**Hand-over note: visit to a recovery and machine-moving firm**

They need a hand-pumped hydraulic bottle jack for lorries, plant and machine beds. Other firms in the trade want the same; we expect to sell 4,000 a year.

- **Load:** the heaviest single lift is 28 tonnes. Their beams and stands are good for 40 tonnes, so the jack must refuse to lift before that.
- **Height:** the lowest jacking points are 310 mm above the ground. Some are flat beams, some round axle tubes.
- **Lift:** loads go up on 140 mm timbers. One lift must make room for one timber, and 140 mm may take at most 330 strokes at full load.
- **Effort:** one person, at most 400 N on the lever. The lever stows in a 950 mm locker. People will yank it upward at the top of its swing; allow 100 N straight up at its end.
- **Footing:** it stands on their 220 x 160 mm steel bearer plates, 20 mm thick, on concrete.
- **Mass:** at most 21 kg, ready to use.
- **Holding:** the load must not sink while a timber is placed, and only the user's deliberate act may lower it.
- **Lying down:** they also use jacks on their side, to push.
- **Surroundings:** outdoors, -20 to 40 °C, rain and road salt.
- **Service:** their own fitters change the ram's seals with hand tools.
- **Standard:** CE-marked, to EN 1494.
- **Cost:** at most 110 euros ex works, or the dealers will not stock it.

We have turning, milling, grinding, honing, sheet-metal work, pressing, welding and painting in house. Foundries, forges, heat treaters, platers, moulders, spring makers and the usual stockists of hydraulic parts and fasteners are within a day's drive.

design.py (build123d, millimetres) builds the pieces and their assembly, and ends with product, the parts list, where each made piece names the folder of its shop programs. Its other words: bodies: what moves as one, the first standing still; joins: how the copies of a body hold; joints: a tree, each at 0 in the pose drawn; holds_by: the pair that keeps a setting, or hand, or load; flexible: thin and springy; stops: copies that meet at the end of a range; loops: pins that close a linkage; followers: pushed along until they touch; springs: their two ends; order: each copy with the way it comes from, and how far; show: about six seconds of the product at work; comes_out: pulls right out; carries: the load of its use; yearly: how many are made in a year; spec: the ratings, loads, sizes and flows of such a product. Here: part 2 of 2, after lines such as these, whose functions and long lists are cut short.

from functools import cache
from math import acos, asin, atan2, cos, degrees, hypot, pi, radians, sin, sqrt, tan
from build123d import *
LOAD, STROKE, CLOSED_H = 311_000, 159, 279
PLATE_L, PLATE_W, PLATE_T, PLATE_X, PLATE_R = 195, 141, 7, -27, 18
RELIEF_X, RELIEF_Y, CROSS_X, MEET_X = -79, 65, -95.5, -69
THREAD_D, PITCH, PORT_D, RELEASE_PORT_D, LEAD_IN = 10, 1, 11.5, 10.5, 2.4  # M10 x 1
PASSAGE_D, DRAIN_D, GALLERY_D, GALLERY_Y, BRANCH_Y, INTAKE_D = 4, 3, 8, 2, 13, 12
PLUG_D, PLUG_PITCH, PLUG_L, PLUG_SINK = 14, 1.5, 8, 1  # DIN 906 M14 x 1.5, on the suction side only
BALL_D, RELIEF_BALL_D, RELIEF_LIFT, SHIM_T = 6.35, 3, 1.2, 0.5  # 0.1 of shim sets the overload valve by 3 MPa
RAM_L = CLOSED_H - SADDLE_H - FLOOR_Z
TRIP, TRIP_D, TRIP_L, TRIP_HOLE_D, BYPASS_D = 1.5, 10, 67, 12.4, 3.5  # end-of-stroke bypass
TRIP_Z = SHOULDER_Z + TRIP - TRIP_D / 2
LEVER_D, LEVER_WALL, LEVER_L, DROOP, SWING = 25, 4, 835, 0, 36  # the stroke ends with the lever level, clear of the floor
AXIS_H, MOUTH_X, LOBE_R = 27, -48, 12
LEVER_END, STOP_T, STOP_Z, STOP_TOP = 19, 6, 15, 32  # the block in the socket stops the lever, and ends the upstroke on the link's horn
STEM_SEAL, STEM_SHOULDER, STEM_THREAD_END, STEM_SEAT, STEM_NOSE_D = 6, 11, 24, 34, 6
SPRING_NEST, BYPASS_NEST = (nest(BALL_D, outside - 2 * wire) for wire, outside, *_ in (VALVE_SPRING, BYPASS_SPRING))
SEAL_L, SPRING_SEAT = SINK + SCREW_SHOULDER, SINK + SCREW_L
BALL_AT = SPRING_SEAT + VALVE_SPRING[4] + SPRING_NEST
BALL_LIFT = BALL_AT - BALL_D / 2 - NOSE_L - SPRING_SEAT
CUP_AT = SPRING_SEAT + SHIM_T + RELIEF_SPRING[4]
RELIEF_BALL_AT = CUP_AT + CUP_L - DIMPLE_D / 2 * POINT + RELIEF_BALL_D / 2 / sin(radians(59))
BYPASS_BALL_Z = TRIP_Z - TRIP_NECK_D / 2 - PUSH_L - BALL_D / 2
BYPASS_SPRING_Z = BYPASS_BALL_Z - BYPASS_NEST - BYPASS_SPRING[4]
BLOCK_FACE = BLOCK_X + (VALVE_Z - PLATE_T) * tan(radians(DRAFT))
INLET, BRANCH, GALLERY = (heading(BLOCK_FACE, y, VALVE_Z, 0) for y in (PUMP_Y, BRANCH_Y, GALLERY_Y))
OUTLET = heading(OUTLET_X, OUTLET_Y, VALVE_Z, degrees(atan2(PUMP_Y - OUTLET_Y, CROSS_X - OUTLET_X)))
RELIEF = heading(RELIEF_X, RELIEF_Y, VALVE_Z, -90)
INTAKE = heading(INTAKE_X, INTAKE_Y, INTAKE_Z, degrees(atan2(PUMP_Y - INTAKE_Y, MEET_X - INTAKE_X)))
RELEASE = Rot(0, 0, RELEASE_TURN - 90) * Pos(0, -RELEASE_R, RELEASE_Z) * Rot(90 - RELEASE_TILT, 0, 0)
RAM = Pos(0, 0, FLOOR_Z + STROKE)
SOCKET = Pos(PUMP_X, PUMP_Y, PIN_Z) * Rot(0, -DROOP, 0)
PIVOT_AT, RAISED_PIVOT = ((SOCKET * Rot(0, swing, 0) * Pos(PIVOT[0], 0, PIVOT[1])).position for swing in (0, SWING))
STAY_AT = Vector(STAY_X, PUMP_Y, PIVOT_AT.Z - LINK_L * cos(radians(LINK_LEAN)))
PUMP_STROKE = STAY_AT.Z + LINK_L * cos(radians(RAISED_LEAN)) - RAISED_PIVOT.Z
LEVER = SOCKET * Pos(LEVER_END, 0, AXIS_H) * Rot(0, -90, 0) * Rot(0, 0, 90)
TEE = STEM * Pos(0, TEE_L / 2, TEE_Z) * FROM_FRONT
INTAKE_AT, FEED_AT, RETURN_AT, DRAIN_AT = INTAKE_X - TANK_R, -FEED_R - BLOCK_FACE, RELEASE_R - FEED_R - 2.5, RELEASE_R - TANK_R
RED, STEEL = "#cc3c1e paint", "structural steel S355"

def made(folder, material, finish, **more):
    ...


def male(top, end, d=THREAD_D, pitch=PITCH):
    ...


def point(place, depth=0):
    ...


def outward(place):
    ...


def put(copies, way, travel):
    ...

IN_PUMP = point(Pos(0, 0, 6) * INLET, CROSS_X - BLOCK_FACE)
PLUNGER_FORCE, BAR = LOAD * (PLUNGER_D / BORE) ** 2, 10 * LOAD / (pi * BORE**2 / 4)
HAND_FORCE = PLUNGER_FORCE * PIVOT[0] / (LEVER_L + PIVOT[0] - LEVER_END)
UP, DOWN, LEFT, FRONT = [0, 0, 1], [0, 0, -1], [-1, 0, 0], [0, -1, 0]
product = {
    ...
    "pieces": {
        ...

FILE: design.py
        "Spacer": made("spacer", "mild steel S235", RED),
        "Pin": made("pin", "alloy steel 42CrMo4", RED),
        "Lever": made("lever", STEEL, "#cdb47e zinc steel"),
        "Valve ball": {"bought": "BALL 6.35"},
        "Overload ball": {"bought": "BALL 3"},
        "Gallery plug": {"bought": "taper pipe plug DIN 906 M14x1.5, with thread sealant", "material": "steel", "finish": RED, "threads": male(0, PLUG_L, PLUG_D, PLUG_PITCH)},

        "Overload shim": {"bought": "shim ring DIN 988 4 x 8 x 0.5", "material": "steel", "finish": "steel"},  # its thickness is picked at the proof test
        "Intake strainer": {"bought": "press-in strainer 12 x 8, 0.1 mm gauze", "material": "steel", "finish": "steel"},
        "Wiper": {"bought": "wiper ring 62 x 70 x 5", "material": "rubber NBR", "finish": "#1e1e1e rubber", "flexible": True},
        "Push pin": {"bought": "ISO2338 3x10"},
        "Cross pin": {"bought": "ISO2338 4x22"},
        "Cheek rivet": {"bought": "RIVET 5x23", "finish": RED},
        "E-clip": {"bought": "DIN6799 7"},
        **{name: {"bought": f"ORING {size}", "material": "rubber NBR"} for name, size in (  # 90 Shore A where they hold pressure
            ("Ram O-ring", "57x7"), ("Neck O-ring", "61.6x5.7"), ("Guide O-ring", "71.5x2.5"),
            ("Pump O-ring", "11.6x2.4"), ("Screw O-ring", "7.3x2.4"), ("Release O-ring", "6.3x2.4"))},
        "Ram backup ring": {"bought": "backup ring 58 x 70 x 1.5", "material": "PA6", "finish": "white plastic", "flexible": True},
        **{name: {"bought": f"split backup ring {size}", "material": "PTFE", "finish": "white plastic", "flexible": True} for name, size in (
            ("Pump backup ring", "12 x 16 x 1.5"), ("Screw backup ring", "7.5 x 11.5 x 1"))},
        **{name: {"bought": part, "material": "spring steel", "finish": "blackened steel", "flexible": True} for name, part in (
            ("Neck snap ring", "snap ring SB 78"), ("Ram snap ring", "snap ring SW 55"), ("Saddle ring", "round wire snap ring DIN 7993 B30"))},
    },
    "bodies": {
        "frame": [],
        "ram": ["Ram-1", "Saddle ring-1", "Upper ram bearing-1", "Ram backup ring-1", "Ram O-ring-1", "Lower ram bearing-1", "Ram snap ring-1",
                "Spring stopper-1", "Bypass spring-1"],
        "saddle": ["Saddle-1"],
        "bypass": ["Trip pin-1", "Push pin-1", "Valve ball-3"],
        "plunger": ["Plunger-1"],
        "socket": ["Socket-1", "Stop block-1", "Cheek rivet-1", "Spacer-1", "Pin-1", "E-clip-1", "Pin-3", "E-clip-3"],
        "link": ["Link-1"],
        "lever": ["Lever-1"],
        "inlet": ["Valve ball-1"],
        "outlet": ["Valve ball-2"],
        "overload": ["Overload ball-1", "Ball guide-1"],
        "release": ["Release screw-1", "Cross pin-1", "Release O-ring-1"],
    },

    "joins": [
        ["Cylinder-1", "Base-1", "weld"],  # MAG, through the wall; tempered at 600 C and crack-tested before the shell goes on
        ["Pump barrel-1", "Base-1", "weld"],  # MAG, the hub's groove and a 3.5 fillet over it
        *[[piece, "Base-1", "weld"] for piece in ("Shell-1", "Lug-1", "Lug-2", "Weld plug-1", "Weld plug-2")],  # MAG
        ["Shell-1", "Cylinder-1", "weld"], ["Carrying loop-1", "Shell-1", "weld"], ["Stop block-1", "Socket-1", "weld"],
        ["Filler plug-1", "Shell-1", "snap"], ["Label-1", "Shell-1", "glue"],
        ["Upper ram bearing-1", "Ram-1", "press"], ["Cross pin-1", "Release screw-1", "press"], ["Intake strainer-1", "Base-1", "press"],
    ],
    "joints": [
        {"name": "lift", "type": "slide", "on": "frame", "moves": "ram", "at": point(RAM), "axis": [0, 0, 1], "range": [-STROKE, TRIP],
         "holds_by": ["Ram O-ring-1", "Cylinder-1"]},  # the seal's friction holds only the bare ram; oil from the plunger drives it and carries the load
        {"name": "swivel", "type": "hinge", "on": "ram", "moves": "saddle", "at": point(RAM, -RAM_L), "axis": [0, 0, 1]},
        {"name": "bypass", "type": "slide", "on": "ram", "moves": "bypass", "at": point(RAM, -TRIP_Z), "axis": [0, 0, 1], "range": [-TRIP, 0]},
        {"name": "pump", "type": "hinge", "on": "plunger", "moves": "socket", "at": point(SOCKET), "axis": [0, 1, 0], "range": [0, SWING], "holds_by": "hand"},
        {"name": "plunger", "type": "slide", "on": "frame", "moves": "plunger", "at": point(SOCKET), "axis": [0, 0, 1]},
        {"name": "link", "type": "hinge", "on": "frame", "moves": "link", "at": list(STAY_AT), "axis": [0, 1, 0]},
        {"name": "lever", "type": "slide", "on": "socket", "moves": "lever", "at": point(LEVER), "axis": outward(LEVER), "range": [0, LEVER_END - MOUTH_X], "comes_out": True},
        *[{"name": name, "type": "slide", "on": "frame", "moves": name, "at": point(place, at), "axis": outward(place), "range": [0, lift], "holds_by": "load"} for name, place, at, lift in (
            ("inlet", INLET, BALL_AT, BALL_LIFT), ("outlet", OUTLET, BALL_AT, BALL_LIFT), ("overload", RELIEF, RELIEF_BALL_AT, RELIEF_LIFT))],
        {"name": "release", "type": "screw", "on": "frame", "moves": "release", "at": point(RELEASE), "axis": outward(RELEASE), "pitch": PITCH, "range": [0, 360 * (STEM_SEAT + 2) / PITCH], "comes_out": True},
    ],
    "loops": [{"between": ["socket", "link"], "at": list(PIVOT_AT), "axis": [0, 1, 0]}],
    "followers": [{"joint": "bypass", "between": ["Trip pin-1", "Guide ring-1"], "toward": 1}],
    "stops": [{"joint": joint, "at": at, "between": pair} for joint, at, *pair in (
        ("lift", -STROKE, "Ram-1", "Base-1"), ("lift", TRIP, "Ram-1", "Guide ring-1"),
        ("pump", 0, "Plunger-1", "Base-1"), ("pump", SWING, "Stop block-1", "Link-1"), ("lever", 0, "Lever-1", "Stop block-1"),
        ("inlet", 0, "Valve ball-1", "Base-1"), ("inlet", BALL_LIFT, "Valve ball-1", "Valve screw-1"),
        ("outlet", 0, "Valve ball-2", "Base-1"), ("outlet", BALL_LIFT, "Valve ball-2", "Valve screw-2"),
        ("overload", 0, "Overload ball-1", "Overload seat-1"), ("overload", RELIEF_LIFT, "Ball guide-1", "Valve screw-3"),
        ("release", 0, "Release screw-1", "Base-1"))],
    "springs": [
        {"copy": "Valve spring-1", "from": ["frame", point(INLET, SPRING_SEAT)], "to": ["inlet", point(INLET, BALL_AT - SPRING_NEST)]},
        {"copy": "Valve spring-2", "from": ["frame", point(OUTLET, SPRING_SEAT)], "to": ["outlet", point(OUTLET, BALL_AT - SPRING_NEST)]},
        {"copy": "Bypass spring-1", "from": ["ram", point(RAM, -BYPASS_SPRING_Z)], "to": ["bypass", point(RAM, BYPASS_NEST - BYPASS_BALL_Z)]},
        {"copy": "Overload spring-1", "from": ["frame", point(RELIEF, SPRING_SEAT + SHIM_T)], "to": ["overload", point(RELIEF, CUP_AT)]},
    ],
    "order": [
        {"put": ["Base-1"]},
        put("Weld plug-1, Weld plug-2", LEFT, 15), put("Cylinder-1", UP, 10), put("Shell-1", UP, 250), put("Pump barrel-1", UP, 10), put("Lug-1, Lug-2", UP, 10),
        put("Carrying loop-1", LEFT, 30), put("Intake strainer-1", outward(INTAKE), 45), put("Gallery plug-1", outward(INTAKE), 12),
        *[step for k, place, parts in ((1, INLET, ["Valve ball-1", "Valve spring-1"]), (2, OUTLET, ["Valve ball-2", "Valve spring-2"]),
                                      (3, RELIEF, ["Overload seat-1", "Overload ball-1", "Ball guide-1", "Overload spring-1", "Overload shim-1"])) for step in (
            {"group": f"screw {k}", "steps": [{"put": [f"Valve screw-{k}"]}, put(f"Screw backup ring-{k}", outward(place), 10), put(f"Screw O-ring-{k}", outward(place), 10)]},
            *[put(part, outward(place), 50) for part in (*parts, f"@screw {k}")])],
        {"group": "release", "steps": [{"put": ["Release screw-1"]}, put("Release O-ring-1", outward(RELEASE), 30), put("Cross pin-1", outward(TEE), 25)]},
        put("@release", outward(RELEASE), 40),
        {"group": "ram", "steps": [
            {"put": ["Ram-1"]}, put("Trip pin-1", FRONT, 70),
            *[put(part, DOWN, 45) for part in ("Push pin-1", "Valve ball-3", "Bypass spring-1", "Spring stopper-1", "Upper ram bearing-1", "Ram backup ring-1",
                                               "Ram O-ring-1", "Lower ram bearing-1", "Ram snap ring-1")]]},
        put("@ram", UP, 90),
        {"group": "guide", "steps": [{"put": ["Guide ring-1"]}, put("Neck O-ring-1", UP, 20), put("Wiper-1", UP, 15), put("Guide O-ring-1", DOWN, 15)]},
        put("@guide", UP, 210), put("Neck snap ring-1", UP, 210),
        {"group": "saddle", "steps": [{"put": ["Saddle-1"]}, put("Saddle ring-1", DOWN, 10)]},
        put("@saddle", UP, 20),
        put("Pump backup ring-1", UP, 15), put("Pump O-ring-1", UP, 15), put("Plunger-1", UP, 60),
        {"group": "socket", "steps": [{"put": ["Socket-1"]}, put("Stop block-1", list(-Plane(LEVER).z_dir), 25), put("Spacer-1", DOWN, 15), put("Cheek rivet-1", FRONT, 30),
                                      put("Link-1", DOWN, 40), put("Pin-3", FRONT, 30), put("E-clip-3", DOWN, 15)]},
        {"put": ["@socket"], "path": [[-5, 0, 0], [0, 0, 70]]}, put("Pin-1", FRONT, 30), put("Pin-2", FRONT, 30), put("E-clip-1, E-clip-2", LEFT, 15),
        put("Filler plug-1", LEFT, 12), put("Label-1", FRONT, 20), put("Lever-1", outward(LEVER), 80),  # 0.8 litre of oil goes in before the plug
    ],
    "show": [
        {"move": {"release": 360}, "seconds": 0.4}, {"move": {"lift": -STROKE}, "seconds": 1}, {"move": {"release": 0}, "seconds": 0.4},
        *[step for k in (2, 1, 0) for step in (
            {"move": {"pump": SWING, "inlet": BALL_LIFT, "outlet": 0}, "seconds": 0.6},
            {"move": {"pump": 0, "inlet": 0, "outlet": BALL_LIFT, "lift": -STROKE * k / 3}, "seconds": 0.8})],
    ],
    "carries": [{"on": ["Saddle-1"], "newtons": LOAD}],
    "spec": {
        "size": [None, PLATE_W, CLOSED_H + STROKE], "grams": 18800,
        "loads": [{"in": "Cylinder-1", "bar": BAR}, {"in": "Pump barrel-1", "bar": BAR}, {"joint": "pump", "newtons": HAND_FORCE}],
        "work": [{"drive": "pump", "by": "arm", "out": "plunger", "travel": round(PUMP_STROKE), "newtons": PLUNGER_FORCE}],
        "flows": [{"of": "oil", "bar": bar, "in": start, "out": end, "open": {valve: lift}, "shut": {valve: 0}, "bore": bore} for bar, start, end, valve, lift, bore in (
            (1, point(Pos(0, 0, 8) * INTAKE, INTAKE_AT), IN_PUMP, "inlet", BALL_LIFT, 1),
            (BAR, IN_PUMP, point(GALLERY, FEED_AT), "outlet", BALL_LIFT, 1),
            (BAR, point(RELIEF, RELIEF_Y - BRANCH_Y), point(INLET, MEET_X - BLOCK_FACE), "overload", RELIEF_LIFT, 1),
            (BAR, point(RELEASE, RETURN_AT), point(RELEASE * Pos(0, 7, 0), DRAIN_AT), "release", 720, 1))],
    },
}
